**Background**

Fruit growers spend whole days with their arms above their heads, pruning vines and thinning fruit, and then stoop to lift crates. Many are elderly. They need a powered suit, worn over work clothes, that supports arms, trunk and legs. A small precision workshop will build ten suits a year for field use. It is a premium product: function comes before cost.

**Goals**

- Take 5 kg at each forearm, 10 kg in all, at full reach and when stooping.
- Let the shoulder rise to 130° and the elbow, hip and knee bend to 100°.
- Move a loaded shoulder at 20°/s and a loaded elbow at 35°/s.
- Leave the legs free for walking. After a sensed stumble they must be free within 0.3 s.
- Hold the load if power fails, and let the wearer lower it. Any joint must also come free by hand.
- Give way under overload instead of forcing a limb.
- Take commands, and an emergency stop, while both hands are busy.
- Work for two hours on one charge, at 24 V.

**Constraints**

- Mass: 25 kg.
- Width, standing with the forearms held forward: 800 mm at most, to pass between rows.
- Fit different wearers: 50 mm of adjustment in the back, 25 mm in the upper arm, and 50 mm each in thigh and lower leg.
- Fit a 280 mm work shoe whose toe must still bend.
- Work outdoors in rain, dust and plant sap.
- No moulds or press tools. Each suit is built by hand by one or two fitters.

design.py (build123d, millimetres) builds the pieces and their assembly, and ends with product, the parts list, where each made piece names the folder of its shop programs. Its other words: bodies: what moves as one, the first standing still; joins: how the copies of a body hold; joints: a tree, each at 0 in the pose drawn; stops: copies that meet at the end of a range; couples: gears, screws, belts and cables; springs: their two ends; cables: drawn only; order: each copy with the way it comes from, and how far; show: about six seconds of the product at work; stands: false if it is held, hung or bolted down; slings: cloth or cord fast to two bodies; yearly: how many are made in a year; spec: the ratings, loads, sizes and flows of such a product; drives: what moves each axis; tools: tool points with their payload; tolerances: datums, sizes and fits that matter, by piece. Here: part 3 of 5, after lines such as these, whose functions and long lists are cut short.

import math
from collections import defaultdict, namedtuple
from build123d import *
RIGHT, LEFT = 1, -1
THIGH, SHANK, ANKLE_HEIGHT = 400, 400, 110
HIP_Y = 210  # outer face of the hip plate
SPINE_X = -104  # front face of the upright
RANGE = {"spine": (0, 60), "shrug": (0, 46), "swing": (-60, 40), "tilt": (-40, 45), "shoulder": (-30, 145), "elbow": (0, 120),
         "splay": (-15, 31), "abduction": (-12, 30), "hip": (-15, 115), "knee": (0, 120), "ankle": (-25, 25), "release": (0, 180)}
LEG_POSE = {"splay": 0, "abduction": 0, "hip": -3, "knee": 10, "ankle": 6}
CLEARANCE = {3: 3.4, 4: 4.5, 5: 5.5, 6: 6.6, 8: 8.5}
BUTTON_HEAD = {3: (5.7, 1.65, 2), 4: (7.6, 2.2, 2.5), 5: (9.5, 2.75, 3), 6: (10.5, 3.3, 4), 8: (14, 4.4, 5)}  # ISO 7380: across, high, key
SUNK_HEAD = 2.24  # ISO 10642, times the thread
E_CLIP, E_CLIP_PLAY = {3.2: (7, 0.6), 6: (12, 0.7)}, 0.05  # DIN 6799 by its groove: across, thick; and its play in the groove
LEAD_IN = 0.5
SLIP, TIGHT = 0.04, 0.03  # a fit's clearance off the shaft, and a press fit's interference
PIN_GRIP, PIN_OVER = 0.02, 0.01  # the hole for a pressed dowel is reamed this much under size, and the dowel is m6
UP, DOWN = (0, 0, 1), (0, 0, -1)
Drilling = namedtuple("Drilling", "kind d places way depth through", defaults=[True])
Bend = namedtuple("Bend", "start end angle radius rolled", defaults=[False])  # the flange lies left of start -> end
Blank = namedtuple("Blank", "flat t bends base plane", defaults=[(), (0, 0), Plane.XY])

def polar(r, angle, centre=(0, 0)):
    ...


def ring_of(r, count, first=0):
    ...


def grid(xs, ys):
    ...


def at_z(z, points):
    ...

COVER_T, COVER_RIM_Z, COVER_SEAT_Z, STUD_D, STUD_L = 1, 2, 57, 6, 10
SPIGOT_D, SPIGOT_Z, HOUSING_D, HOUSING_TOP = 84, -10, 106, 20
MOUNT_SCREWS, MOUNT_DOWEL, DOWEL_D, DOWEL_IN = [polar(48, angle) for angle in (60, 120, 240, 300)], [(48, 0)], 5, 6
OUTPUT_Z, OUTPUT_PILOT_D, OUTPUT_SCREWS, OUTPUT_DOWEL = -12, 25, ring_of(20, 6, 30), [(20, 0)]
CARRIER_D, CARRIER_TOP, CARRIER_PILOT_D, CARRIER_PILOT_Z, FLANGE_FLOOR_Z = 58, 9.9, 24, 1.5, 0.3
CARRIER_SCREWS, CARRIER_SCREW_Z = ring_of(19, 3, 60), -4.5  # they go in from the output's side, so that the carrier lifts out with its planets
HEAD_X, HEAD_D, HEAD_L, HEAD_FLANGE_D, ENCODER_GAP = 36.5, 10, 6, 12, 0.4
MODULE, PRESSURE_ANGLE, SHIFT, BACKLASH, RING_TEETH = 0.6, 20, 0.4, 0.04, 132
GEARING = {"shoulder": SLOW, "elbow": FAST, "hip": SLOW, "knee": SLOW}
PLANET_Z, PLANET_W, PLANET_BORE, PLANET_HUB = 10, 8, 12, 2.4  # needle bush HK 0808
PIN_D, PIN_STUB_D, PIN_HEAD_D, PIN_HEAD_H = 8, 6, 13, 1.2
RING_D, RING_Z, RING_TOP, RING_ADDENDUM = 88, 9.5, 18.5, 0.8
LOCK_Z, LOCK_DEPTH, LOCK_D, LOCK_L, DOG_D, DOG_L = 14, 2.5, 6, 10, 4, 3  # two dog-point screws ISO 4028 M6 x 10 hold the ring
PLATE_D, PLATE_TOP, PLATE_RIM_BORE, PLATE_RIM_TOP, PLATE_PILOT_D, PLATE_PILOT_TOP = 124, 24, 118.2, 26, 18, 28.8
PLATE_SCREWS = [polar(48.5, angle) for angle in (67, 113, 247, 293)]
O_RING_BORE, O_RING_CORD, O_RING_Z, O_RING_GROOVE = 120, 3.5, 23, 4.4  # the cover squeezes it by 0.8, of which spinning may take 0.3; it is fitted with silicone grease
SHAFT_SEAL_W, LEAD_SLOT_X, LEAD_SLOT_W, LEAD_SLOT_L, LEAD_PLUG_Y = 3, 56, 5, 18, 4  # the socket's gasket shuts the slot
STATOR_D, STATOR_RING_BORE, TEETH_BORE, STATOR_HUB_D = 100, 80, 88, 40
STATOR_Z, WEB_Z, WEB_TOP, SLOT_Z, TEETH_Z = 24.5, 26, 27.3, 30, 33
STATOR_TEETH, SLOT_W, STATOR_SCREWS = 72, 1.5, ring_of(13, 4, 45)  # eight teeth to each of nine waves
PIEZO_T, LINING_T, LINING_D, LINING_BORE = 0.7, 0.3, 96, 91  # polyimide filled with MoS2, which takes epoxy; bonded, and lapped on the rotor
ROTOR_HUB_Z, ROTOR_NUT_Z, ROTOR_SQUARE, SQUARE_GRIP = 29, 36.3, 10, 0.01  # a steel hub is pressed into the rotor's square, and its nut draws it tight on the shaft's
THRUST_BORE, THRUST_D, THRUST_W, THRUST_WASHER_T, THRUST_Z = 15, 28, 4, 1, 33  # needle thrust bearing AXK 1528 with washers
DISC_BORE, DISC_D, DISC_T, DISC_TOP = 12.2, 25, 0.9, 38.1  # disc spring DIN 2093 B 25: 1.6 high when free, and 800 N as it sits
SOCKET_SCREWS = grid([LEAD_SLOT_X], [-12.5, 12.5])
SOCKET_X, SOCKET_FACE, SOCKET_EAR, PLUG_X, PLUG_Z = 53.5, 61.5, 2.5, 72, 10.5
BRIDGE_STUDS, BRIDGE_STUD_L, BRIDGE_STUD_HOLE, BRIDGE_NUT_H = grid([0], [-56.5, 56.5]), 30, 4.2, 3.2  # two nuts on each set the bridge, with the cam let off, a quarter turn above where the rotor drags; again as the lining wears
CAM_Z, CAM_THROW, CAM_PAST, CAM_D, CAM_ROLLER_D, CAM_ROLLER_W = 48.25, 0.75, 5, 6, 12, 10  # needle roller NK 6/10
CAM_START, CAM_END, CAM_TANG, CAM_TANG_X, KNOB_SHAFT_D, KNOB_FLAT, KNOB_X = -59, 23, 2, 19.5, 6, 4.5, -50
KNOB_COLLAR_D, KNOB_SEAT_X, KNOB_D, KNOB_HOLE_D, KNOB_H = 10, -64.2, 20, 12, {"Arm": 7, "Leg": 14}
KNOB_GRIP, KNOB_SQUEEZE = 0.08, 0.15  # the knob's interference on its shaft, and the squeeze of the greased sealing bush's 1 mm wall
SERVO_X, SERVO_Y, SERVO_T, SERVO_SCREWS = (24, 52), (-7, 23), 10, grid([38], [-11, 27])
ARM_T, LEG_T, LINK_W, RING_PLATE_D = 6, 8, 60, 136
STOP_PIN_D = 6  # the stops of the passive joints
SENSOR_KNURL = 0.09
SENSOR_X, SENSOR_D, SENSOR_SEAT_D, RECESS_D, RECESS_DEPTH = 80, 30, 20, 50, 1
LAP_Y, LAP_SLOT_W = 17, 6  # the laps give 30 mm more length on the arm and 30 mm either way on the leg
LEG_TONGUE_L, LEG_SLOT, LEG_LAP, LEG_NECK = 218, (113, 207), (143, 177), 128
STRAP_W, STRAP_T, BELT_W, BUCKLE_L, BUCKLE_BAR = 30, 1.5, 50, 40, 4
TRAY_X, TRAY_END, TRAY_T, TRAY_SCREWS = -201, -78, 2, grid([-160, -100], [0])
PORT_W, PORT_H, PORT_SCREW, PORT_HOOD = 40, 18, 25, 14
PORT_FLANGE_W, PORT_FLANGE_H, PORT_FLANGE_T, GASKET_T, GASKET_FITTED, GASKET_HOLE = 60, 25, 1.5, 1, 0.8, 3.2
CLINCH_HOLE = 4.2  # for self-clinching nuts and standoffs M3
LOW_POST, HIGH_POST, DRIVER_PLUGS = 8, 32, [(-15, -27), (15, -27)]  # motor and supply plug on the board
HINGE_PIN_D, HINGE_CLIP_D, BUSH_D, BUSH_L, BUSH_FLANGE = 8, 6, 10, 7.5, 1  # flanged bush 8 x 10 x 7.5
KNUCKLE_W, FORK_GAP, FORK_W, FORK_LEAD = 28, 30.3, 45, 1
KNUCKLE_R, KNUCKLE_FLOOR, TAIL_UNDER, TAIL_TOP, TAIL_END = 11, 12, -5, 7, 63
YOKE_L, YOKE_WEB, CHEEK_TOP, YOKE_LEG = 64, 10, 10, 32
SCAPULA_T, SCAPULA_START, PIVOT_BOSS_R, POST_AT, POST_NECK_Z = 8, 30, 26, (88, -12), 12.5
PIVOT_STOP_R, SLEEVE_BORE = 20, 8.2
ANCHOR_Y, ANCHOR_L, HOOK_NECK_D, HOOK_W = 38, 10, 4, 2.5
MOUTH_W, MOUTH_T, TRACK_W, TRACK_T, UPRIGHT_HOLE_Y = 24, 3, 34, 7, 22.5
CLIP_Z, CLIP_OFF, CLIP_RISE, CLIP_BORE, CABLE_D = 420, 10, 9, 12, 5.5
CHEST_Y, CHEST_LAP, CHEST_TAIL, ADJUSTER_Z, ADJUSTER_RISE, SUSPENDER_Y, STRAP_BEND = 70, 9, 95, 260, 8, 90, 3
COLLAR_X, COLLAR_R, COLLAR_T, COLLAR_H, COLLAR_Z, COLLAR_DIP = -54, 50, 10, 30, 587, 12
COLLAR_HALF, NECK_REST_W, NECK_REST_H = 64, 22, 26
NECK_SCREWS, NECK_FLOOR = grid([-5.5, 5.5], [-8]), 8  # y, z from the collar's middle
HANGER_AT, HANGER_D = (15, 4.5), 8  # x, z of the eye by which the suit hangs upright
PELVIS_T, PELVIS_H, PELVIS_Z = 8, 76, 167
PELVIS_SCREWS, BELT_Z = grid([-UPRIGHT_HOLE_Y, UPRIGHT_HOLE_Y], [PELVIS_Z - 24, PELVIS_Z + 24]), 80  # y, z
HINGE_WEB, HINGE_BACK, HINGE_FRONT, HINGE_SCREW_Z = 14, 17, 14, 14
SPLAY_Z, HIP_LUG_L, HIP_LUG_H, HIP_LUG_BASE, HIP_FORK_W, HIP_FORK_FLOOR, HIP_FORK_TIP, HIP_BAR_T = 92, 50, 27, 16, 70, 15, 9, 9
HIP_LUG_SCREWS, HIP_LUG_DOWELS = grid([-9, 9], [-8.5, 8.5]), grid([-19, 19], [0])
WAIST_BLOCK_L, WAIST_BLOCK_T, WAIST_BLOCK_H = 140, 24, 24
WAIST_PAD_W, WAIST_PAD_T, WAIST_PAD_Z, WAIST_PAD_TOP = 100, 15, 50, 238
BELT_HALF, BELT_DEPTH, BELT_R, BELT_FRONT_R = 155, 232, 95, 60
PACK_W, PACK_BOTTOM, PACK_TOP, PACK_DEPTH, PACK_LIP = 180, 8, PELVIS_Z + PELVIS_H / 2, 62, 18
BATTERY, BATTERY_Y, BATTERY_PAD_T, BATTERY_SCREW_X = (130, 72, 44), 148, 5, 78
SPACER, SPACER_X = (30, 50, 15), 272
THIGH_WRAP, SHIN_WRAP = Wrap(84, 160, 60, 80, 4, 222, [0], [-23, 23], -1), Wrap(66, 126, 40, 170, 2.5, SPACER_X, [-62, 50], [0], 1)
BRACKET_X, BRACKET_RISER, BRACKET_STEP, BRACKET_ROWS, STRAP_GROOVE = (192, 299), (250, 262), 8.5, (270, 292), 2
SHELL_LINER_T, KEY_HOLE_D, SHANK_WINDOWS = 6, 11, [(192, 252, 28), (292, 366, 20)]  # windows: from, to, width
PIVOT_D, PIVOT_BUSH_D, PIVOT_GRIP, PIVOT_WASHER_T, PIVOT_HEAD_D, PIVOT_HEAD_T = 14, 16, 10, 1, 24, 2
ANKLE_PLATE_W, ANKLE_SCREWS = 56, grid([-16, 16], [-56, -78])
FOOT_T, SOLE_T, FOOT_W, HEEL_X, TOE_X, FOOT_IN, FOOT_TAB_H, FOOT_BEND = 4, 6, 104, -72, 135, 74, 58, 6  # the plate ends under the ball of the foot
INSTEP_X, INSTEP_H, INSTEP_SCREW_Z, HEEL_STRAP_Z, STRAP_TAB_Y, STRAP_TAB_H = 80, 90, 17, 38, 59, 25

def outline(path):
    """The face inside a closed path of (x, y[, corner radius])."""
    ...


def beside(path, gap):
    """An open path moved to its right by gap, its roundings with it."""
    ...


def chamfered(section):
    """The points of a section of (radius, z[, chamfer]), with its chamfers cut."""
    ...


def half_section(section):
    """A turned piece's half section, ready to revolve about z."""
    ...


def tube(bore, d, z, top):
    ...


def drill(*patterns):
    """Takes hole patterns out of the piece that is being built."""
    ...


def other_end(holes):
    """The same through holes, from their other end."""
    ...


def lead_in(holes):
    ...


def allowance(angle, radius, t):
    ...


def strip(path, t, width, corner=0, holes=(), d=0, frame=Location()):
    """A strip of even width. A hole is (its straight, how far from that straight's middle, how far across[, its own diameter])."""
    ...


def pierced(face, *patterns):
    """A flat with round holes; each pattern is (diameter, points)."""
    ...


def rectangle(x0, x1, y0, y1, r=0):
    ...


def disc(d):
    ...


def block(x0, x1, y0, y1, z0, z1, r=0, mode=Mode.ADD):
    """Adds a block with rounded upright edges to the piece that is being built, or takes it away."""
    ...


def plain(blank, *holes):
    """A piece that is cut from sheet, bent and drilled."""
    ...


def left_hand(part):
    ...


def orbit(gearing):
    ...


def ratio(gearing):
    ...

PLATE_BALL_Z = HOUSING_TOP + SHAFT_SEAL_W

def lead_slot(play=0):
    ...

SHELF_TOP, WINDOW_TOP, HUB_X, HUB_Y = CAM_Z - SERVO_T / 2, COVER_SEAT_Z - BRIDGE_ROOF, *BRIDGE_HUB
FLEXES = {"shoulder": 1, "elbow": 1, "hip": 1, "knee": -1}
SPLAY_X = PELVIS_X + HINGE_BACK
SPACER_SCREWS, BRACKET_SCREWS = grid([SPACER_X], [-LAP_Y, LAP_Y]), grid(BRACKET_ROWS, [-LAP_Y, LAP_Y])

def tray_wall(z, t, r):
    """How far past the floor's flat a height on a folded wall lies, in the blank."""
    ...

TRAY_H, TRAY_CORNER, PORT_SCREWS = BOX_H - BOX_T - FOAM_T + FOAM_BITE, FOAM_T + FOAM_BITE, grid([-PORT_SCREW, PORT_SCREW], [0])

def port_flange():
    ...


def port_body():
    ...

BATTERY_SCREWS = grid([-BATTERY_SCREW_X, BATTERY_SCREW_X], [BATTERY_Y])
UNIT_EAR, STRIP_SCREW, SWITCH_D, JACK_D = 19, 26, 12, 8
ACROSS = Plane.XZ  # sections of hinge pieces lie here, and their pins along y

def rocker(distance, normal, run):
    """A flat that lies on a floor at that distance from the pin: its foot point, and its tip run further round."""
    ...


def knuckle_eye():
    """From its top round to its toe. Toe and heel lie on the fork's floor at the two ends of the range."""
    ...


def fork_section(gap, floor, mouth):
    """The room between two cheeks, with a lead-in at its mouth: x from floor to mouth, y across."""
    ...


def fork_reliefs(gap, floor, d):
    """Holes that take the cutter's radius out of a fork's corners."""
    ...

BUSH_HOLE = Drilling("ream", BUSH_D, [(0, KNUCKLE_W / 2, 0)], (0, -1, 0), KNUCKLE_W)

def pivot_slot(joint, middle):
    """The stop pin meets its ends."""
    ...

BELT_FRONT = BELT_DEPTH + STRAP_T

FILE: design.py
NECK_REST_L = COLLAR_X - SPINE_X - FORK_W / 2
HANGER_EYE = Drilling("plain", HANGER_D, [(HANGER_AT[0], NECK_REST_W / 2, HANGER_AT[1])], (0, -1, 0), NECK_REST_W)
NECK_HOLES = [Drilling(kind, d, [(NECK_REST_L, y, z) for y, z in NECK_SCREWS], (-1, 0, 0), depth, kind == "plain") for kind, d, depth in (("plain", CLEARANCE[4], NECK_REST_L), ("flat", 8, NECK_REST_L - NECK_FLOOR))]


def neck_rest_plan():
    z, slant = NECK_REST_H / 2, NECK_REST_H / 2 * math.tan(math.radians(COLLAR_DIP))
    return ACROSS * outline([(0, -z), (NECK_REST_L - slant, -z), (NECK_REST_L + slant, z, 1), (0, z, 1)])


def make_neck_rest():
    with BuildPart() as rest:
        extrude(neck_rest_plan(), NECK_REST_W / 2, both=True)
        drill(*NECK_HOLES, HANGER_EYE)
    return rest.part


def collar_blank():
    x, y = COLLAR_T, COLLAR_HALF
    return strip([(x + COLLAR_R + 6, y), (x, y, COLLAR_R), (x, -y, COLLAR_R), (x + COLLAR_R + 6, -y)], COLLAR_T, COLLAR_H, 5)


def make_collar():
    return plain(collar_blank())


# ================================================================ pelvis
SPLAY_Y = HIP_Y - TAIL_UNDER
HINGE_SCREW_DOWN = -KNUCKLE_FLOOR - HINGE_WEB / 2

HINGE_SCREWS = grid([-SPLAY_Y - HINGE_SCREW_DOWN, SPLAY_Y + HINGE_SCREW_DOWN], [SPLAY_Z - HINGE_SCREW_Z, SPLAY_Z + HINGE_SCREW_Z])
PELVIS_HOLES = [Drilling("plain", CLEARANCE[5], at_z(0, PELVIS_SCREWS), DOWN, PELVIS_T), Drilling("plain", CLEARANCE[6], at_z(0, HINGE_SCREWS), DOWN, PELVIS_T), Drilling("tap", 5, at_z(0, BATTERY_SCREWS), DOWN, PELVIS_T)]


def pelvis_plan():
    """x to the wearer's right, y up."""
    end, waist, tip = SPLAY_Y + CHEEK_TOP, PACK_W / 2, FORK_W / 2 + 2
    half = [(waist - 6, PELVIS_Z - PELVIS_H / 2, 40), (end - 48, SPLAY_Z - tip, 30), (end, SPLAY_Z - tip, 6), (end, SPLAY_Z + tip, 16), (waist + 6, PELVIS_Z + PELVIS_H / 2, 40)]
    with BuildSketch() as plan:
        add(outline(half + [(-x, y, r) for x, y, r in half[::-1]]))
        for way in (1, -1):
            with Locations((way * 142, (PELVIS_Z + SPLAY_Z) / 2 + 1)):
                SlotOverall(92, 22, rotation=-way * 34, mode=Mode.SUBTRACT)
    return plan.face()


def make_pelvis_plate():
    with BuildPart() as plate:
        extrude(pelvis_plan(), -PELVIS_T)
        drill(*PELVIS_HOLES)
    return plate.part


HINGE_PIN = Drilling("ream", HINGE_PIN_D, [(0, FORK_W / 2, 0)], (0, -1, 0), FORK_W)
HINGE_TAPS = Drilling("tap", 6, [(-HINGE_BACK, y, HINGE_SCREW_DOWN) for y in (-HINGE_SCREW_Z, HINGE_SCREW_Z)], (1, 0, 0), 14, False)


def make_hip_hinge():
    """x forward, y along the pin, z outward."""
    with BuildPart() as hinge:
        block(-HINGE_BACK, HINGE_FRONT, -FORK_W / 2, FORK_W / 2, -KNUCKLE_FLOOR - HINGE_WEB, CHEEK_TOP, 2)
        extrude(Plane.ZY * fork_section(FORK_GAP, -KNUCKLE_FLOOR, CHEEK_TOP), 2 * HINGE_BACK, both=True, mode=Mode.SUBTRACT)
        drill(HINGE_PIN, lead_in(HINGE_PIN), lead_in(other_end(HINGE_PIN)), HINGE_TAPS)
    return hinge.part


HIP_PIN_X, HIP_PIN_OUT, HIP_FORK_GAP = -SPLAY_X, TAIL_UNDER + HIP_LUG_BASE, HIP_LUG_L + FORK_GAP - KNUCKLE_W  # seen from the splay pin
HIP_BAR_IN = HIP_PIN_OUT + HIP_FORK_FLOOR
HIP_FORK = Plane((HIP_PIN_X, KNUCKLE_W / 2, HIP_PIN_OUT), x_dir=DOWN, z_dir=(0, 1, 0))  # on the arm's side, with x out of the fork's mouth
HIP_RELIEFS = Drilling("plain", 8, [tuple(HIP_FORK.from_local_coords(point)) for point in fork_reliefs(HIP_FORK_GAP, -HIP_FORK_FLOOR, 8)], (0, -1, 0), KNUCKLE_W)
HIP_PIN = Drilling("ream", HINGE_PIN_D, [(HIP_PIN_X + HIP_FORK_W / 2, 0, HIP_PIN_OUT)], (-1, 0, 0), HIP_FORK_W)


def hip_arm_plan():
    """It swings out round the rear end of the hip's pin."""
    rear, front, tip, outer = HIP_PIN_X - HIP_FORK_W / 2, HIP_PIN_X + HIP_FORK_W / 2, HIP_PIN_OUT - HIP_FORK_TIP, HIP_BAR_IN + HIP_BAR_T
    *eye, toe = knuckle_eye()
    return ACROSS * outline([*eye, (*toe, 4), (rear - 9, HIP_BAR_IN - 3, 7), (rear, HIP_BAR_IN - 3, 4.2), (rear, tip, 2), (front, tip, 2), (front, outer, 6), (rear - 14, outer, 20), (22, KNUCKLE_R, 20)])


def hip_fork():
    return HIP_FORK * fork_section(HIP_FORK_GAP, -HIP_FORK_FLOOR, HIP_FORK_TIP)


def make_hip_arm():
    """x forward, y along the splay pin, z outward."""
    with BuildPart() as arm:
        extrude(hip_arm_plan(), KNUCKLE_W / 2, both=True)
        extrude(hip_fork(), -KNUCKLE_W, mode=Mode.SUBTRACT)
        drill(BUSH_HOLE, HIP_RELIEFS, HIP_PIN, lead_in(HIP_PIN))
    return arm.part


HIP_LUG_BORE = Drilling("ream", BUSH_D, [(0, HIP_LUG_L / 2, 0)], (0, -1, 0), HIP_LUG_L)
HIP_LUG_HOLES = [Drilling(kind, d, [(-HIP_LUG_BASE, y, z) for y, z in points], (1, 0, 0), depth, False) for kind, d, points, depth in (("tap", 5, HIP_LUG_SCREWS, 9.5), ("ream", DOWEL_D - PIN_GRIP, HIP_LUG_DOWELS, DOWEL_IN + 0.5))]


def hip_lug_plan():
    """x outward, z up. Its two flats lie on the floor of the hip arm's fork at the ends of the range."""
    z, flats = HIP_LUG_H / 2, []
    for value, edge in zip(RANGE["abduction"][::-1], (-z, z)):
        flats.append(rocker(HIP_FORK_FLOOR, -value, (edge - polar(HIP_FORK_FLOOR, -value)[1]) / math.cos(math.radians(value))))
    return ACROSS * outline([(-HIP_LUG_BASE, -z), (*flats[0][1], 1), flats[0][0], flats[1][0], (*flats[1][1], 1), (-HIP_LUG_BASE, z)])


def make_hip_lug():
    with BuildPart() as lug:
        extrude(hip_lug_plan(), HIP_LUG_L / 2, both=True)
        drill(HIP_LUG_BORE, *HIP_LUG_HOLES)
    return lug.part


WAIST_BLOCK_HOLES = Drilling("plain", CLEARANCE[5], at_z(WAIST_BLOCK_T, grid([-UPRIGHT_HOLE_Y, UPRIGHT_HOLE_Y], [0])), DOWN, WAIST_BLOCK_T)
WAIST_BLOCK_ENDS = [Drilling("plain", 10, [(way * WAIST_BLOCK_L / 2, 0, WAIST_BLOCK_T / 2)], (-way, 0, 0), 30, False) for way in (-1, 1)]  # for the pegs of the stand on which the suit is put on


def make_waist_block():
    """It stands on the pelvis plate and takes the arms' weight off the upright's screws."""
    with BuildPart() as bar:
        block(-WAIST_BLOCK_L / 2, WAIST_BLOCK_L / 2, -WAIST_BLOCK_H / 2, WAIST_BLOCK_H / 2, 0, WAIST_BLOCK_T)
        drill(WAIST_BLOCK_HOLES, *WAIST_BLOCK_ENDS)
    return bar.part


def belt_blank():
    x0, x1, y = STRAP_T, BELT_DEPTH, BELT_HALF
    path = [(x1, BUCKLE_BAR / 2), (x1, y, BELT_FRONT_R), (x0, y, BELT_R), (x0, -y, BELT_R), (x1, -y, BELT_FRONT_R), (x1, -BUCKLE_BAR / 2)]
    return strip(path, STRAP_T, BELT_W, holes=[(2, way * UPRIGHT_HOLE_Y, 0) for way in (-1, 1)], d=CLEARANCE[5])


def make_belt():
    return plain(belt_blank())


def waist_pad_blank():
    x, top = WAIST_PAD_W / 2, WAIST_PAD_TOP
    plan = outline([(-x, WAIST_PAD_Z, 12), (x, WAIST_PAD_Z, 12), (x, top - 40, 60), (x - 10, top, 10), (10 - x, top, 10), (-x, top - 40, 60)])
    return Blank(pierced(plan, (15, grid([-UPRIGHT_HOLE_Y, UPRIGHT_HOLE_Y], [BELT_Z]))), WAIST_PAD_T, base=(0, BELT_Z))


def make_waist_pad():
    return plain(waist_pad_blank())


# ================================================================ legs
ANKLE_STOP = (SHANK + PIVOT_STOP_R, 0)
SHANK_HOLES = [Drilling("tap", 5, at_z(0, grid(LEG_LAP, [-LAP_Y, LAP_Y]) + SPACER_SCREWS), DOWN, LEG_T), Drilling("tap", 8, [(SHANK, 0, 0)], DOWN, LEG_T),
               Drilling("ream", STOP_PIN_D - PIN_GRIP, at_z(0, [ANKLE_STOP]), DOWN, LEG_T)]


def shank_plan():
    y, r = LINK_W / 2, PIVOT_BOSS_R + 2
    with BuildSketch() as plan:
        add(outline([(LEG_NECK, -y, 8), (SPACER_X + 30, -y, 50), (SHANK - 50, 8 - y, 60), (SHANK + r, -r - 2, r - 2), (SHANK + r, r + 2, r - 2), (SHANK - 50, y - 8, 60), (SPACER_X + 30, y, 50), (LEG_NECK, y, 8)]))
        for start, end, width in SHANK_WINDOWS:
            add(rectangle(start, end, -width / 2, width / 2, width / 2), mode=Mode.SUBTRACT)
    return plan.face()


def make_shank_link():
    with BuildPart() as link:
        extrude(shank_plan(), -LEG_T)
        drill(*SHANK_HOLES)
    return link.part


SPACER_HOLES = Drilling("plain", CLEARANCE[5], at_z(SPACER[2], grid([0], [-LAP_Y, LAP_Y])), DOWN, SPACER[2])


def make_spacer():
    with BuildPart() as spacer:
        Box(*SPACER, align=(Align.CENTER, Align.CENTER, Align.MIN))
        drill(SPACER_HOLES)
    return spacer.part


def shell_screws(wrap):
    return grid([wrap.x + row for row in wrap.rows], [-LAP_Y, LAP_Y])


# The bracket is cut from the spacer's bar, and lies on the link at z = 0. Its steps, as (from, to, lower z, upper z):
BRACKET_STEPS = {"room for the tongue": (BRACKET_X[0], BRACKET_RISER[0], -BRACKET_STEP, 0), "foot": (BRACKET_RISER[1], BRACKET_X[1], -SPACER[2], -BRACKET_STEP),
                 "groove for the strap": (THIGH_WRAP.x - STRAP_W / 2 - 1, THIGH_WRAP.x + STRAP_W / 2 + 1, -SPACER[2], STRAP_GROOVE - SPACER[2])}
BRACKET_HOLES = [Drilling("tap", 5, at_z(-SPACER[2], shell_screws(THIGH_WRAP)), UP, SPACER[2] - BRACKET_STEP), Drilling("plain", CLEARANCE[5], at_z(-BRACKET_STEP, BRACKET_SCREWS), UP, BRACKET_STEP)]


def make_thigh_bracket():
    _, width, t = SPACER
    with BuildPart() as bracket:
        block(*BRACKET_X, -width / 2, width / 2, -t, 0)
        for start, end, low, high in BRACKET_STEPS.values():
            block(start, end, -width, width, low, high, mode=Mode.SUBTRACT)
        drill(*BRACKET_HOLES)
    return bracket.part


SHELL_LAP, SHELL_TIP = 24, -8  # how far a shell runs past its middle on the spacer, and where its far wall ends


def shell_path(wrap):
    """The shell's outside, across the leg: x toward the side that it covers, y inward from the spacer."""
    return [(-SHELL_LAP, 0), (wrap.half, 0, wrap.r), (wrap.half, wrap.depth, wrap.r), (SHELL_TIP, wrap.depth)]


def shell_blank(wrap, under=0):
    """A driver reaches one screw of each row past the far wall's end, and the other through a hole in it."""
    t, near, far = SHELL_LINER_T if under else wrap.t, (wrap.half - wrap.r - SHELL_LAP) / 2, (wrap.half - wrap.r + SHELL_TIP) / 2
    holes = [hole for row in wrap.rows for hole in ((0, -LAP_Y - near, row), (0, LAP_Y - near, row), (2, far - LAP_Y, row, KEY_HOLE_D))]
    return strip(beside(shell_path(wrap), -under - t), t, wrap.height, 12, holes, KEY_HOLE_D if under else CLEARANCE[5])


def shell_liner_blank(wrap):
    return shell_blank(wrap, wrap.t)


def leg_strap_blank(wrap):
    """It runs from the buckle right round leg and shell, so that no seam carries its pull."""
    x, y, r = wrap.half, wrap.depth, wrap.r
    return strip([(-x, (y - BUCKLE_BAR) / 2), (-x, 0, r), (x, 0, r), (x, y, r), (-x, y, r), (-x, (y + BUCKLE_BAR) / 2)], STRAP_T, STRAP_W)


def make_thigh_shell():
    return plain(shell_blank(THIGH_WRAP))


def make_thigh_liner():
    return plain(shell_liner_blank(THIGH_WRAP))


def make_thigh_strap():
    return plain(leg_strap_blank(THIGH_WRAP))


def suspender_blank():
    """Elastic webbing from the belt's front to the inside of a thigh strap; x forward and y up from the hip axis."""
    x, top = SPINE_X + BELT_FRONT, THIGH_WRAP.x - STRAP_W / 2
    on_thigh = lambda along: tuple(Vector(THIGH_WRAP.half - STRAP_T, -along).rotate(Axis.Z, LEG_POSE["hip"]))[:2]
    return strip([on_thigh(top + STRAP_W), (*on_thigh(top - STRAP_BEND), STRAP_BEND), (x, BELT_Z - BELT_W / 2 - STRAP_BEND, STRAP_BEND), (x, BELT_Z)], STRAP_T, STRAP_W)


def make_suspender():
    return plain(suspender_blank())


def make_shin_shell():
    return plain(shell_blank(SHIN_WRAP))


def make_shin_liner():
    return plain(shell_liner_blank(SHIN_WRAP))


def make_shin_strap():
    return plain(leg_strap_blank(SHIN_WRAP))


SLEEVE_L = PIVOT_WASHER_T + PIVOT_GRIP + BUSH_FLANGE + 0.2
PIVOT_SLEEVE = [(SLEEVE_BORE / 2, 0), ((PIVOT_D - SLIP) / 2, 0, 0.3), ((PIVOT_D - SLIP) / 2, SLEEVE_L), (PIVOT_HEAD_D / 2, SLEEVE_L), (PIVOT_HEAD_D / 2, SLEEVE_L + PIVOT_HEAD_T, LEAD_IN), (SLEEVE_BORE / 2, SLEEVE_L + PIVOT_HEAD_T)]


def make_pivot_sleeve():
    with BuildPart() as sleeve:
        revolve(half_section(PIVOT_SLEEVE), Axis.Z)
    return sleeve.part


def pivot_washer_blank():
    return Blank(pierced(disc(2 * PIVOT_BOSS_R), (PIVOT_D + 0.3, [(0, 0)]), (STOP_PIN_D + 0.4, [(PIVOT_STOP_R, 0)])), PIVOT_WASHER_T, base=(-PIVOT_STOP_R, 0))


def make_pivot_washer():
    return plain(pivot_washer_blank())


ANKLE_HOLES = [Drilling("ream", PIVOT_BUSH_D, [(0, 0, PIVOT_GRIP)], DOWN, PIVOT_GRIP), Drilling("tap", 5, at_z(PIVOT_GRIP, ANKLE_SCREWS), DOWN, PIVOT_GRIP)]


def ankle_plan():
    r, bottom = ANKLE_PLATE_W / 2, SOLE_T + 12 - ANKLE_HEIGHT
    return outline([(-r, bottom, 5), (r, bottom, 5), (r, r, r), (-r, r, r)])


def make_ankle_plate():
    with BuildPart() as plate:
        extrude(ankle_plan(), PIVOT_GRIP)
        extrude(pivot_slot("ankle", -90), PIVOT_GRIP, mode=Mode.SUBTRACT)
        drill(*ANKLE_HOLES)
    return plate.part


def sole_path():
    """About the ankle, for a work shoe of 280, whose toe bends in front of it."""
    y = FOOT_W / 2
    return [(HEEL_X, 8 - y, 36), (48, -y, 200), (TOE_X, -y, 24), (TOE_X, y, 24), (48, y, 200), (HEEL_X, y - 8, 36)]


def foot_tab(y, z):
    """Where in the flat a height lies on a tab whose inner face stands at y."""
    return math.copysign(abs(y) - FOOT_BEND + tray_wall(z, FOOT_T, FOOT_BEND), y)


def foot_plate_blank():
    """The right one, with y = 0 under the middle of the shoe. One tab stands up against the ankle plate, and two beside the shoe take the instep straps."""
    ankle, bends = FOOT_T - FOOT_IN, []
    with BuildSketch() as flat:
        add(outline(sole_path()))
        for x, half, y, high in ((INSTEP_X, STRAP_W / 2, STRAP_TAB_Y, STRAP_TAB_H), (INSTEP_X, STRAP_W / 2, -STRAP_TAB_Y, STRAP_TAB_H), (0, ANKLE_PLATE_W / 2, ankle, FOOT_TAB_H + 8)):
            add(outline([(x - half, 0), (x - half, foot_tab(y, high), 6), (x + half, foot_tab(y, high), 6), (x + half, 0)]))
            middle, way = math.copysign(abs(y) - FOOT_BEND + allowance(90, FOOT_BEND, FOOT_T) / 2, y), math.copysign(half, y)
            bends.append(Bend((x - way, middle), (x + way, middle), 90, FOOT_BEND))
        with Locations([(px, foot_tab(ankle, py + ANKLE_HEIGHT - SOLE_T)) for px, py in ANKLE_SCREWS]):
            Circle(CLEARANCE[5] / 2, mode=Mode.SUBTRACT)
    return Blank(flat.face(), FOOT_T, bends)


FOOT_HOLES = [Drilling("tap", 4, [(INSTEP_X, way * (STRAP_TAB_Y + FOOT_T), INSTEP_SCREW_Z)], (0, -way, 0), FOOT_T) for way in (1, -1)]


def make_right_foot_plate():
    return plain(foot_plate_blank(), *FOOT_HOLES)


def make_left_foot_plate():
    return left_hand(make_right_foot_plate())


def sole_blank():
    return Blank(outline(sole_path()), SOLE_T)


def make_sole():
    return plain(sole_blank())


INSTEP_HALF = STRAP_TAB_Y + FOOT_T


def instep_strap_blank():
    """One half, from its tab to the buckle."""
    start, r = FOOT_T + FOOT_BEND, 30
    path = [(INSTEP_HALF, start), (INSTEP_HALF, INSTEP_H, r), (BUCKLE_BAR / 2, INSTEP_H)]
    return strip(path, STRAP_T, STRAP_W, holes=[(0, INSTEP_SCREW_Z - (start + INSTEP_H - r) / 2, 0)], d=CLEARANCE[4])


def make_instep_strap():
    return plain(instep_strap_blank())


def heel_strap_blank():
    """One half, from the instep strap to the buckle behind the heel."""
    y, front = INSTEP_HALF + STRAP_T, INSTEP_X + STRAP_W / 2
    return strip([(front, y), (HEEL_X, y, 44), (HEEL_X, BUCKLE_BAR / 2)], STRAP_T, STRAP_W)


def make_heel_strap():
    return plain(heel_strap_blank())


# ================================================================ bought parts
HEX_HEAD = {4: (7, 2.8)}  # ISO 4017, threaded to the head: across flats, high
WASHER = {4: (4.3, 9, 0.8), 5: (5.3, 10, 1)}  # ISO 7089: bore, across, thick
CAP_KEY = {3: 2.5, 4: 3, 5: 4, 6: 5}  # ISO 4762
CAP_HEAD = {3: 5.5, 4: 7, 5: 8.5, 6: 10}


def hexagon(flats, z, top, mode=Mode.ADD):
    extrude(Pos(0, 0, z) * outline(ring_of(flats / math.sqrt(3), 6)), top - z, mode=mode)


def turned(section):
    with BuildPart() as piece:
        revolve(half_section(section), Axis.Z)
    return piece.part


def make_ring(bore, d, z, top):
    return turned(tube(bore, d, z, top))


def shank(d, length):
    return [(0, -length), (d / 2, -length, min(0.12 * d, 0.6))]


def make_button_screw(d, length):
    across, high, key = BUTTON_HEAD[d]
    with BuildPart() as screw:
        with BuildSketch(Plane.XZ):
            with BuildLine():
                Polyline((across / 4, high), (0, high), *chamfered([*shank(d, length), (d / 2, 0)]), (across / 2, 0), (across / 2, 0.15 * high))
                RadiusArc((across / 2, 0.15 * high), (across / 4, high), -0.55 * across)
            make_face()
        revolve(axis=Axis.Z)
        hexagon(key, 0.4 * high, high, Mode.SUBTRACT)
    return screw.part


def make_cap_screw(d, length):
    with BuildPart() as screw:
        revolve(half_section([*shank(d, length), (d / 2, 0), (CAP_HEAD[d] / 2, 0), (CAP_HEAD[d] / 2, d, d / 10), (0, d)]), Axis.Z)
        hexagon(CAP_KEY[d], 0.45 * d, d, Mode.SUBTRACT)
    return screw.part


def make_hex_screw(d, length):
    flats, high = HEX_HEAD[d]
    with BuildPart() as screw:
        revolve(half_section([*shank(d, length), (d / 2, 0), (0, 0)]), Axis.Z)
        hexagon(flats, 0, high)
    return screw.part


def make_sunk_screw(d, length):
    with BuildPart() as screw:
        revolve(half_section([*shank(d, length), (d / 2, d * (1 - SUNK_HEAD) / 2), (d * SUNK_HEAD / 2, 0), (0, 0)]), Axis.Z)
        hexagon(BUTTON_HEAD[d][2], -0.44 * d, 0, Mode.SUBTRACT)
    return screw.part


def make_stud():
    return turned([(0, 0), (STUD_D / 2, 0), (STUD_D / 2, STUD_L, 0.6), (0, STUD_L)])


def make_nut(d, flats, high):
    with BuildPart() as nut:
        hexagon(flats, 0, high)
        revolve(half_section([(d / 2, 0), (0.6 * flats, 0, 0.1 * flats), (0.6 * flats, high, 0.1 * flats), (d / 2, high)]), Axis.Z, mode=Mode.INTERSECT)
    return nut.part


def make_thin_nut(d, flats):
    return make_nut(d, flats, d / 2)


def make_dome_nut(d, flats, high, top):
    r = 0.47 * flats
    with BuildPart() as nut:
        add(make_nut(d, flats, high))
        revolve(Plane.XZ * outline([(0, 1.2 * d), (d / 2, 1.2 * d), (d / 2, high), (r, high), (r, top, r - 0.2), (0, top)]), Axis.Z)
    return nut.part


def make_clip(groove):
    """It is open toward +x."""
    across, thick = E_CLIP[groove]
    with BuildPart() as clip:
        revolve(half_section(tube(groove, across, 0, thick)), Axis.Z)
        block(0, across, -0.44 * groove, 0.44 * groove, 0, thick, mode=Mode.SUBTRACT)
    return clip.part


PIN_END_PLAY = 0.2


def make_hinge_pin(grip):
    """Its head stands on z = 0."""
    r, groove = (HINGE_PIN_D - TIGHT) / 2, -grip - PIN_END_PLAY
    under = groove - E_CLIP[HINGE_CLIP_D][1] - E_CLIP_PLAY
    return turned([(0, under - 2), (r, under - 2, 0.8), (r, under), (HINGE_CLIP_D / 2, under), (HINGE_CLIP_D / 2, groove), (r, groove), (r, 0), (6, 0), (6, 2, LEAD_IN), (0, 2)])


def make_washer(d):
    bore, across, thick = WASHER[d]
    return make_ring(bore, across, 0, thick)


def make_dowel(d, length):
    return turned([(0, 0), (d / 2, 0, d / 10), (d / 2, length, d / 10), (0, length)])


def make_bush(bore, d, length, flange_d):
    """The flange stands on z = 0."""
    return turned([(bore / 2 + 0.02, BUSH_FLANGE - length), (d / 2, BUSH_FLANGE - length, 0.3), (d / 2, 0), (flange_d / 2, 0), (flange_d / 2, BUSH_FLANGE, 0.3), (bore / 2 + 0.02, BUSH_FLANGE, LEAD_IN)])


def make_race(bore, d, z, top):
    return turned([(r, height, 0.3) for r, height in tube(bore, d, z, top)])


def make_seal(bore, d, width):
    r, wall = bore / 2, (d - bore) / 6
    return turned([(r + wall, 0), (d / 2, 0, 0.3), (d / 2, width), (d / 2 - wall / 2, width), (d / 2 - wall / 2, 1.2), (r + 1.5 * wall, 1.2), (r + wall, width - 0.5), (r + 0.3, width - 0.5), (r, width - 1.5)])


def make_o_ring(bore, cord):
    with BuildPart() as ring:
        Torus((bore + cord) / 2, cord / 2)
    return ring.part


def make_disc_spring():
    z = THRUST_Z + THRUST_W
    return turned([(DISC_D / 2, z), (DISC_D / 2, z + DISC_T), (DISC_BORE / 2, DISC_TOP), (DISC_BORE / 2, DISC_TOP - DISC_T)])


LEAD_W, LEAD_T, LEAD_Z, LEAD_PLUG_H = 5, 0.2, WEB_Z - PIEZO_T, 5


def make_flexible_lead():
    with BuildPart() as lead:
        block(STATOR_RING_BORE / 2 + 3, LEAD_SLOT_X, -LEAD_PLUG_Y - LEAD_W / 2, LEAD_W / 2 - LEAD_PLUG_Y, LEAD_Z - LEAD_T, LEAD_Z)
    return lead.part


def lead_nose(y=0):
    """Its cut corner keys the plug."""
    return Pos(LEAD_SLOT_X, y, PLATE_TOP) * outline([(-1.5, -2.5), (1.5, -2.5), (1.5, 1.5), (0.5, 2.5), (-1.5, 2.5)])


def make_lead_plug():
    with BuildPart() as plug:
        block(LEAD_SLOT_X - 2.5, LEAD_SLOT_X + 2.5, -3.5, 3.5, PLATE_TOP, PLATE_TOP + LEAD_PLUG_H, LEAD_IN)
        extrude(lead_nose(), -3)
        block(LEAD_SLOT_X - 3, LEAD_SLOT_X, -LEAD_W / 2, LEAD_W / 2, LEAD_Z - LEAD_T, LEAD_Z, mode=Mode.SUBTRACT)
    return plug.part


def make_read_head():
    r, top = (HEAD_D - SLIP) / 2, SPIGOT_Z - OUTPUT_Z - ENCODER_GAP
    with BuildPart() as head:
        revolve(half_section([(0, -HEAD_L), (r, -HEAD_L, LEAD_IN), (r, 0), (HEAD_FLANGE_D / 2, 0), (HEAD_FLANGE_D / 2, top), (0, top)]), Axis.Z)
        block(r, HEAD_D, -HEAD_D, HEAD_D, 0, top, mode=Mode.SUBTRACT)  # the flat by which it is clocked
    return head.part


SERVO_HORN_D, SERVO_SHAFT = 7, (5, 3)


def make_servo_case():
    with BuildPart() as case:
        block(*SERVO_X, *SERVO_Y, SHELF_TOP, SHELF_TOP + SERVO_T, 1)
        (x, low), (_, high) = SERVO_SCREWS
        block(x - 4, x + 4, low - 3.5, high + 3.5, SHELF_TOP, SHELF_TOP + EAR_T, 3)
        drill(Drilling("plain", CLEARANCE[3], at_z(SHELF_TOP + EAR_T, SERVO_SCREWS), DOWN, EAR_T), Drilling("flat", SERVO_SHAFT[0] + 0.1, [(SERVO_X[0], 0, CAM_Z)], (1, 0, 0), SERVO_SHAFT[1] + 0.1, False))
    return case.part


def make_servo_output():
    """Its slotted horn takes the camshaft's tang."""
    r, shaft, face = SERVO_HORN_D / 2, SERVO_SHAFT[0] / 2, SERVO_X[0] - 0.1
    with BuildPart() as output:
        revolve(half_section([(0, CAM_TANG_X + 0.3), (r, CAM_TANG_X + 0.3), (r, face), (shaft, face), (shaft, SERVO_X[0] + SERVO_SHAFT[1]), (0, SERVO_X[0] + SERVO_SHAFT[1])]), Axis.Z)
        block(-r, r, -CAM_TANG / 2, CAM_TANG / 2, CAM_TANG_X, CAM_END + 0.2, mode=Mode.SUBTRACT)
    return output.part


def make_knob(limb):
    """Its collar reaches through the cover to the flatted shaft."""
    r, seat, end = KNOB_COLLAR_D / 2, KNOB_SEAT_X, KNOB_SEAT_X - KNOB_H[limb]
    with BuildPart() as knob:
        revolve(half_section([(0, end), (KNOB_D / 2, end, 1.5), (KNOB_D / 2, seat), (r, seat), (r, KNOB_X - 1, LEAD_IN), (0, KNOB_X - 1)]), Axis.Z)
        for way in (1, -1):
            block(-KNOB_D, KNOB_D, way * 3, way * KNOB_D, end, seat - 2, mode=Mode.SUBTRACT)
        with BuildSketch(Plane.XY.offset(CAM_START)):
            Circle((KNOB_SHAFT_D - SLIP - KNOB_GRIP) / 2)
            add(rectangle(-PIN_D, PIN_D, KNOB_FLAT - KNOB_SHAFT_D / 2 - SLIP, PIN_D), mode=Mode.SUBTRACT)
        extrude(amount=KNOB_X - CAM_START, mode=Mode.SUBTRACT)
    return knob.part


def make_knob_seal():
    """z = 0 lies on the knob's seat."""
    bore, r = KNOB_COLLAR_D / 2 - KNOB_SQUEEZE, KNOB_HOLE_D / 2 + 0.04
    return turned([(bore, 0.4), (r + 2, 0.4), (r + 2, 1.6), (r, 1.6), (r, 4.4, 0.3), (bore, 4.4)])


DRUM_NOSE, PLUG_HALF = (SOCKET_FACE - 5, SOCKET_FACE, -7, 7, PLUG_Z - 6, PLUG_Z + 4), 9


def make_drum_socket():
    with BuildPart() as socket:
        block(SOCKET_X, SOCKET_FACE, -PLUG_HALF, PLUG_HALF, 2, HOUSING_TOP)
        block(SOCKET_X, SOCKET_FACE - 2.5, -17, 17, HOUSING_TOP - SOCKET_EAR, HOUSING_TOP, 1)
        block(*DRUM_NOSE, mode=Mode.SUBTRACT)
        extrude(Pos(0, 0, HOUSING_TOP) * lead_slot(0.2), PLATE_TOP - HOUSING_TOP)
        for y in (-LEAD_PLUG_Y, LEAD_PLUG_Y):
            extrude(lead_nose(y), -3, mode=Mode.SUBTRACT)
        drill(Drilling("plain", CLEARANCE[3], at_z(HOUSING_TOP, SOCKET_SCREWS), DOWN, SOCKET_EAR))
    return socket.part


def make_drum_plug():
    with BuildPart() as plug:
        block(SOCKET_FACE, PLUG_X, -PLUG_HALF, PLUG_HALF, PLUG_Z - 7.5, PLUG_Z + 7.5, 1.5)
        block(*DRUM_NOSE)
    return plug.part


PORT_FLANGE, PORT_INSIDE = GASKET_FITTED + PORT_FLANGE_T, 5


def port_nose():
    """Its slanted ends key the plug."""
    return Pos(0, 0, PORT_FLANGE) * outline([(-15, -6, 2), (15, -6, 2), (17, 6, 2), (-17, 6, 2)])


def make_box_socket():
    with BuildPart() as socket:
        extrude(Pos(0, 0, -PORT_INSIDE) * port_body(), PORT_INSIDE + GASKET_FITTED)
        extrude(Pos(0, 0, GASKET_FITTED) * port_flange(), PORT_FLANGE_T)
        extrude(port_nose(), -PORT_INSIDE, mode=Mode.SUBTRACT)
        drill(Drilling("plain", CLEARANCE[3], at_z(PORT_FLANGE, PORT_SCREWS), DOWN, PORT_FLANGE))
    return socket.part


def make_box_plug():
    with BuildPart() as plug:
        block(-PORT_W / 2, PORT_W / 2, 1 - PORT_H / 2, PORT_H / 2 - 1, PORT_FLANGE, PORT_HOOD, 3)
        extrude(port_nose(), -PORT_INSIDE)
    return plug.part


def make_lock_screw():
    with BuildPart() as screw:
        revolve(half_section([(0, 0), (DOG_D / 2, 0, 0.3), (DOG_D / 2, DOG_L), (LOCK_D / 2, DOG_L, 0.6), (LOCK_D / 2, LOCK_L), (0, LOCK_L)]), Axis.Z)
        hexagon(3, LOCK_L - 3.5, LOCK_L, Mode.SUBTRACT)
    return screw.part


SENSOR_HEAD, SENSOR_BODY = 3, 5


def make_strain_sensor():
    r = (SENSOR_SEAT_D + SENSOR_KNURL) / 2
    with BuildPart() as sensor:
        revolve(half_section([(0, -SENSOR_BODY), (r, -SENSOR_BODY, LEAD_IN), (r, 0), (SENSOR_D / 2, 0), (SENSOR_D / 2, SENSOR_HEAD, LEAD_IN), (0, SENSOR_HEAD)]), Axis.Z)
        drill(Drilling("flat", 4, at_z(SENSOR_HEAD, ring_of(8, 2, 90)), DOWN, 2, False))
    return sensor.part


POST_STUD, POST_THREAD = 6, 6


def make_standoff():
    with BuildPart() as post:
        hexagon(5.5, 0, HIGH_POST)
        revolve(half_section([*shank(3, POST_STUD), (1.5, 0), (0, 0)]), Axis.Z)
        drill(Drilling("flat", 3, [(0, 0, HIGH_POST)], DOWN, POST_THREAD, False))
    return post.part

def make_clinch_standoff():
    return make_ring(3, CLINCH_HOLE, 0, TRAY_T + LOW_POST)


def make_clinch_nut():
    return turned([(1.5, -0.9), (CLINCH_HOLE / 2, -0.9), (CLINCH_HOLE / 2, 0), (3.15, 0), (3.15, 1.5), (1.5, 1.5)])


def make_spring_post():
    neck = POST_NECK_Z
    with BuildPart() as post:
        revolve(half_section([*shank(5, SCAPULA_T), (2.5, 0), (4, 0), (4, neck + 4, 1), (0, neck + 4)]), Axis.Z)
        hexagon(8, 0, 4)
        revolve(half_section(tube(HOOK_NECK_D, 10, neck - HOOK_W / 2, neck + HOOK_W / 2)), Axis.Z, mode=Mode.SUBTRACT)
    return post.part


def make_spring_anchor():
    """The hook bears on the far side of its eye."""
    with BuildPart() as anchor:
        revolve(half_section([*shank(5, ARM_T), (2.5, 0), (0, 0)]), Axis.Z)
        hexagon(8, 0, 4)
        with BuildSketch(Plane.YZ):
            add(outline([(-3.5, 4), (3.5, 4), (3.5, ANCHOR_L + 2, 3.5), (-3.5, ANCHOR_L + 2, 3.5)]))
            with Locations((0, ANCHOR_L - 1.5)):
                Circle(1.5, mode=Mode.SUBTRACT)
        extrude(amount=1.5, both=True)
    return anchor.part


def make_buckle(width):
    """The strap runs along x, and lies on z = 0."""
    y = width / 2 + 3
    with BuildPart() as buckle:
        block(-BUCKLE_L / 2, BUCKLE_L / 2, -y, y, 0, 9, 4)
        chamfer(buckle.edges().group_by(Axis.Z)[-1], 1.5)
        for way in (1, -1):
            block(way * BUCKLE_BAR / 2, way * BUCKLE_L, -width / 2, width / 2, 0, STRAP_T, mode=Mode.SUBTRACT)
            block(way * (BUCKLE_L / 2 - 7), way * (BUCKLE_L / 2 - 4), 1 - width / 2, width / 2 - 1, 0, 9, mode=Mode.SUBTRACT)
            block(-7, 7, way * (y - 2), way * (y + 2), 3, 9, mode=Mode.SUBTRACT)
    return buckle.part


def make_cam_buckle():
    """One strap lies on z = 0 and is sewn to it. The other runs through along x, under a sprung lever that grips it."""
    x, y, top = BUCKLE_L / 2, STRAP_W / 2, ADJUSTER_RISE + STRAP_T + 3
    with BuildPart() as buckle:
        block(-x, x, -y - 3, y + 3, 0, top, 4)
        block(4 - x, x - 10, 2 - y, y - 2, top, top + 2, 3)
        block(-x, 0, -y, y, 0, STRAP_T, mode=Mode.SUBTRACT)
        block(-x, x, -y - LEAD_IN, y + LEAD_IN, ADJUSTER_RISE, ADJUSTER_RISE + STRAP_T, mode=Mode.SUBTRACT)
    return buckle.part


TIE_W, TIE_T, TIE_BITE, CLIP_T = 4, 1, 0.2, 2


def make_cable_tie(pairs):
    """Drawn tight round one pair of cables, or two."""
    x, y, r = CABLE_D - TIE_BITE, pairs * CABLE_D / 2 - TIE_BITE, CABLE_D / 2 - TIE_BITE
    with BuildPart() as tie:
        block(-x - TIE_T, x + TIE_T, -y - TIE_T, y + TIE_T, -TIE_W / 2, TIE_W / 2, r + TIE_T)
        block(-x, x, -y, y, -TIE_W / 2, TIE_W / 2, r, Mode.SUBTRACT)
        block(-2.5, 2.5, y, y + 4, -2.5, 2.5, 0.5)
    return tie.part


def make_cable_clip(bore):
    """It lies on z = 0, and the cables run along y."""
    with BuildPart() as clip:
        block(-6, 6, -6, CLIP_RISE + TIE_W / 2, 0, CLIP_T, 1)
        with BuildSketch(Plane.XZ.offset(-CLIP_RISE)):
            with Locations((0, CLIP_OFF)):
                Circle(CLIP_OFF - CLIP_T / 2)
                Circle(bore / 2, mode=Mode.SUBTRACT)
        extrude(amount=TIE_W / 2, both=True)
        drill(Drilling("plain", CLEARANCE[4], [(0, 0, CLIP_T)], DOWN, CLIP_T))
    return clip.part


def make_battery():
    with BuildPart() as battery:
        Box(*BATTERY, align=(Align.CENTER, Align.CENTER, Align.MIN))
        fillet(battery.edges().filter_by(Axis.Y), 4)
    return battery.part


EAR_T, RELAY, FUSE, STRIP = 2, (28, 28, 26), (28, 14, 22), (44, 18, 13)


def make_eared(size, ear):
    """A unit with two screw lugs."""
    with BuildPart() as unit:
        block(-size[0] / 2, size[0] / 2, -size[1] / 2, size[1] / 2, 0, size[2], 1.5)
        block(-ear - 4, ear + 4, -5, 5, 0, EAR_T, 3)
        drill(Drilling("plain", CLEARANCE[3], at_z(EAR_T, grid([-ear, ear], [0])), DOWN, EAR_T))
    return unit.part


STRIP_WAYS, STRIP_SCREWS = (-15, -5, 5, 15), grid([-STRIP_SCREW, STRIP_SCREW], [0])


def make_terminal_strip():
    with BuildPart() as terminals:
        add(make_eared(STRIP, STRIP_SCREW))
        drill(Drilling("flat", 5, at_z(STRIP[2], grid(STRIP_WAYS, [-4, 4])), DOWN, 3, False))
    return terminals.part


POD_D, POD_H, MUSHROOM_D = {"Stop button": 30, "Release button": 30, "Microphone": 20}, 18, 40


def make_pod(name, top):
    with BuildPart() as pod:
        revolve(half_section([(0, 0), (POD_D[name] / 2, 0), (POD_D[name] / 2, POD_H, 2), *top]), Axis.Z)
        drill(Drilling("flat", 4, [(0, 0, 0)], UP, 7, False))
    return pod.part


def make_button(name):
    return make_pod(name, [(8, POD_H), (8, POD_H + 6), (MUSHROOM_D / 2, POD_H + 8), (MUSHROOM_D / 2, POD_H + 15, 3), (0, POD_H + 15)])


def make_microphone():
    return make_pod("Microphone", [(5, POD_H), (5, POD_H + 4, 1), (0, POD_H + 4)])


SWITCH_BODY, SWITCH_BUSH, SWITCH_DEPTH, SWITCH_TAG_X = (28, 16, 20), 11, 28, 9


def make_main_switch():
    with BuildPart() as switch:
        revolve(half_section([(0, 0), (SWITCH_D / 2, 0), (SWITCH_D / 2, SWITCH_BUSH), (2, SWITCH_BUSH), (3, 28, 1.5), (0, 28)]), Axis.Z)
        block(-SWITCH_BODY[0] / 2, SWITCH_BODY[0] / 2, -SWITCH_BODY[1] / 2, SWITCH_BODY[1] / 2, -SWITCH_BODY[2], 0, 1)
        for x in (-SWITCH_TAG_X, SWITCH_TAG_X):
            block(x - 0.4, x + 0.4, -3, 3, -SWITCH_DEPTH, -SWITCH_BODY[2])
    return switch.part


def make_jack():
    return turned([(0, -13), (3.25, -13), (3.25, -8), (4, -8), (4, 0), (5, 0), (5, 2), (2.85, 2), (2.85, -8), (1, -8), (1, 1), (0, 1)])


# ================================================================ where each copy goes, and in what order
# Screws in drums, pivots and links and the rotor nuts go in with medium threadlocker, which also seals the through threads of the drums.
PLACES, BODIES = defaultdict(list), defaultdict(list, trunk=[])
ORDER, JOINS, JOINTS, STOPS, COUPLES, DRIVES, SPRINGS, SLINGS, TOOLS, CABLES = ([] for _ in range(10))
HERE, FORWARD, BACKWARD, OVER = (0, 0, 0), (1, 0, 0), (-1, 0, 0), Rot(180, 0, 0)
NAMED = {RIGHT: "right", LEFT: "left"}
CABLE, THIN_CABLE, RED_WIRE, BLUE_WIRE = "#9ba3b0 plastic", "#deded6 plastic", "#d2283c plastic", "#3f74c4 plastic"


def spot(frame, *point):
    return [round(v, 4) for v in (frame * Pos(*(point or HERE))).position]


def heading(frame, way):
    return [round(v, 6) for v in ((frame * Pos(way)).position - frame.position).normalized()]


def facing(origin, x_dir, z_dir):
    return Plane(origin, x_dir, z_dir).location


def lay(name, body, *places):
    """Names a copy of a piece for each place."""
    copies = [f"{name}-{len(PLACES[name]) + k + 1}" for k in range(len(places))]
    PLACES[name] += places
    BODIES[body] += copies
    return copies


def bring(steps, copies, frame=None, way=UP, travel=70):
    steps.append({"put": copies, "from": heading(frame, way), "travel": travel} if any("put" in step for step in steps) else {"put": copies})


def fit(steps, name, body, frame, spots=(HERE,), way=UP, travel=70, join=None, in_place=None):
    """Lays copies in a frame and lists the step that brings them. join is (the copy that they are joined to, how)."""
    copies = lay(name, body, *(frame * (at if isinstance(at, Location) else Pos(at)) for at in spots))
    if in_place:
        steps.append({"put": copies, "in_place": in_place})
    else:
        bring(steps, copies, frame, way, travel)
    JOINS.extend([copy, *join] for copy in copies if join)
    return copies[0]


def screw(steps, kind, d, length, body, frame, points, way=UP, washer=False):
    """Screws whose heads point along way."""
    seats = [Plane(point, z_dir=way).location for point in points]
    if washer:
        fit(steps, f"Washer M{d}", body, frame, seats, way, 6)
        seats = [seat * Pos(0, 0, WASHER[d][2]) for seat in seats]
    fit(steps, f"{kind} screw M{d}x{length}", body, frame, seats, way, length + 2)


def attach(steps, name, group, frame, way=UP, travel=70):
    """A group that was built aside goes on as one."""
    steps.append({"group": name, "steps": group})
    bring(steps, [f"@{name}"], frame, way, travel)


def hinge(name, on, moves, frame, axis, kind=None, value=0, stops=None, **words):
    span = {"range": [end - value for end in RANGE[kind]]} if kind else {}
    JOINTS.append({"name": name, "type": "hinge", "on": on, "moves": moves, "at": spot(frame), "axis": heading(frame, axis), **span, **words})
    STOPS.extend({"joint": name, "at": end, "between": stops} for end in span.get("range", ()) if stops)


def course(points, across=FORWARD):
    """Each point is (body, frame, place[, direction[, across]]); without a direction the cable runs on from its last point to its next.
    Gives each point's body and frame, with z along the cable and x, which sets out as across, carried on without a twist."""
    spots = [Vector(spot(frame, *place)) for _, frame, place, *_ in points]
    legs = [(b - a).normalized() for a, b in zip(spots, spots[1:])]
    ways = [Vector(heading(frame, way[0])) if way else (come + go).normalized() for (_, frame, _, *way), come, go in zip(points, legs[:1] + legs, legs + legs[-1:])]
    found, sideways = [], Vector(heading(points[0][1], across))
    for point, place, way in zip(points, spots, ways):
        for wanted in (Vector(heading(point[1], given)) for given in point[4:]):
            sideways = wanted * math.copysign(1, wanted.dot(sideways))
        sideways -= way * way.dot(sideways)
        found.append((point[0], Plane(place, x_dir=sideways if sideways.length > 0.01 else None, z_dir=way)))
        sideways = found[-1][1].x_dir
    return found


def cable(d, finish, *points, across=None, tied=()):
    """With across, a pair that lies side by side, and leaves its first point that way apart. At the tied points it runs straight through a tie."""
    for shift in (-d / 2, d / 2) if across else (0,):
        through = [[body, [round(v, 2) for v in at.origin + at.x_dir * shift + at.z_dir * along], [round(v, 4) for v in at.z_dir]]
                   for k, (body, at) in enumerate(course(points, across or FORWARD)) for along in ((-TIE_W / 2, TIE_W / 2) if k in tied else (0,))]
        CABLES.append({"d": d, "finish": finish, "through": through})


def sided(side, t):
    """A plate of that thickness is turned over for the left side."""
    return Location() if side == RIGHT else Pos(0, 0, -t) * OVER


def half_turn(side):
    return Rot(0, 0, 0 if side == RIGHT else 180)


def limb_of(joint):
    return "Leg" if joint in LEG_POSE else "Arm"


def ball_bearing(steps, outer_body, inner_body, frame, z, seat):
    outer, inner = lay("Ball bearing outer ring", outer_body, frame * Pos(0, 0, z)), lay("Ball bearing inner ring", inner_body, frame * Pos(0, 0, z))
    bring(steps, outer + inner, frame, DOWN, 20)
    JOINS.append([outer[0], seat, "press"])


def thrust_bearing(steps, lower_body, upper_body, frame):
    bring(steps, lay("Thrust washer", lower_body, frame) + lay("Thrust cage", lower_body, frame) + lay("Thrust washer", upper_body, frame * Pos(0, 0, THRUST_W - THRUST_WASHER_T)), frame)


def gear_stage(steps, name, joint, side, on, moves, case, output, turned_by):
    """Carrier with planets, ring and sun; gives the sun's place and copy."""
    gearing, rotor = GEARING[joint], f"{name} rotor"
    axis, stage, planets = (0, 0, side * FLEXES[joint]), [], []
    ball_bearing(stage, moves, rotor, output, CARRIER_PILOT_Z, carrier := fit(stage, "Carrier", moves, output))
    for k in range(3):
        group, body, angle = [], f"{name} planet {k + 1}", turned_by + gearing.first + 120 * k
        place = case * Pos(*polar(orbit(gearing), angle), PLANET_Z) * Rot(0, 0, angle * (1 - RING_TEETH / gearing.planet))
        planets.append(fit(group, f"{gearing.name} planet", body, place))
        fit(group, "Needle bush", body, place, join=(planets[-1], "press"))
        fit(group, "Planet pin", moves, place, [(0, 0, CARRIER_TOP - PLANET_Z)], join=(carrier, "press"))
        attach(stage, body, group, case)
        hinge(body, moves, body, place, axis)
    attach(steps, f"{name} carrier", stage, case)
    screw(steps, "Cap", 4, 14, moves, output, at_z(CARRIER_SCREW_Z, CARRIER_SCREWS), DOWN)
    ring = fit(steps, "Ring gear", on, case)
    for way in (-1, 1):
        fit(steps, "Lock screw", on, case, [facing((way * (RING_D / 2 - LOCK_DEPTH), 0, LOCK_Z), (0, 1, 0), (way, 0, 0))], (way, 0, 0), 20)
    spin = case * Rot(0, 0, (turned_by + gearing.first) * ratio(gearing) + 180 / gearing.sun)
    sun = fit(steps, f"{gearing.name} sun shaft", rotor, spin)
    hinge(rotor, on, rotor, case, axis)
    COUPLES.append({"follows": rotor, "drive": name, "ratio": ratio(gearing), "between": [sun, planets[0]], "planet": True})
    COUPLES.extend({"follows": f"{name} planet {k + 1}", "drive": name, "ratio": -RING_TEETH / gearing.planet, "between": [planet, ring], "planet": True} for k, planet in enumerate(planets))
    return spin, sun


def motor(steps, name, on, case, spin, sun):
    """Motor plate, stator, rotor and spring; gives the copies of stator, rotor and socket."""
    body, group = f"{name} rotor", []
    plate = fit(group, "Motor plate", on, case)
    ball_bearing(group, on, body, case, PLATE_BALL_Z, plate)
    fit(group, "Shaft seal", on, case, [Pos(0, 0, PLATE_BALL_Z) * OVER], DOWN, join=(plate, "press"))
    fit(group, "O-ring", on, case, [(0, 0, O_RING_Z)], in_place="opened")  # it is stretched over the rim
    socket = fit(group, "Drum socket", on, case, way=DOWN)
    screw(group, "Button", 3, 6, on, case, at_z(HOUSING_TOP - SOCKET_EAR, SOCKET_SCREWS), DOWN)
    screw(group, "Hex", 4, BRIDGE_STUD_L, on, case, at_z(HOUSING_TOP, BRIDGE_STUDS), DOWN)
    attach(steps, f"{name} motor plate", group, case)
    screw(steps, "Sunk", 3, 10, on, case, at_z(PLATE_TOP, PLATE_SCREWS))
    stator = fit(group := [], "Stator", on, case)
    piezo = fit(group, "Piezo ring", on, case, way=DOWN, join=(stator, "glue"))
    lead = fit(group, "Flexible lead", on, case, way=DOWN, join=(piezo, "glue"))  # bonded with conductive film
    JOINS.append([fit(group, "Lead plug", on, case, [(0, -LEAD_PLUG_Y, 0)], FORWARD, 10, (lead, "crimp")), socket, "press"])
    attach(steps, f"{name} stator", group, case)
    screw(steps, "Button", 3, 8, on, case, at_z(WEB_TOP, STATOR_SCREWS))
    rotor = fit(group := [], "Rotor", body, spin)
    JOINS.append([fit(group, "Rotor hub", body, spin, join=(rotor, "press")), sun, "press"])
    fit(group, "Friction lining", body, spin, [(0, 0, TEETH_Z)], DOWN, join=(rotor, "glue"))
    attach(steps, body, group, case)
    fit(steps, "Rotor nut", body, spin, [(0, 0, ROTOR_NUT_Z)])
    thrust_bearing(steps, body, on, case * Pos(0, 0, THRUST_Z))
    for piece in ("Disc spring", "Pressure plate"):
        fit(steps, piece, on, case)
    return stator, rotor, socket
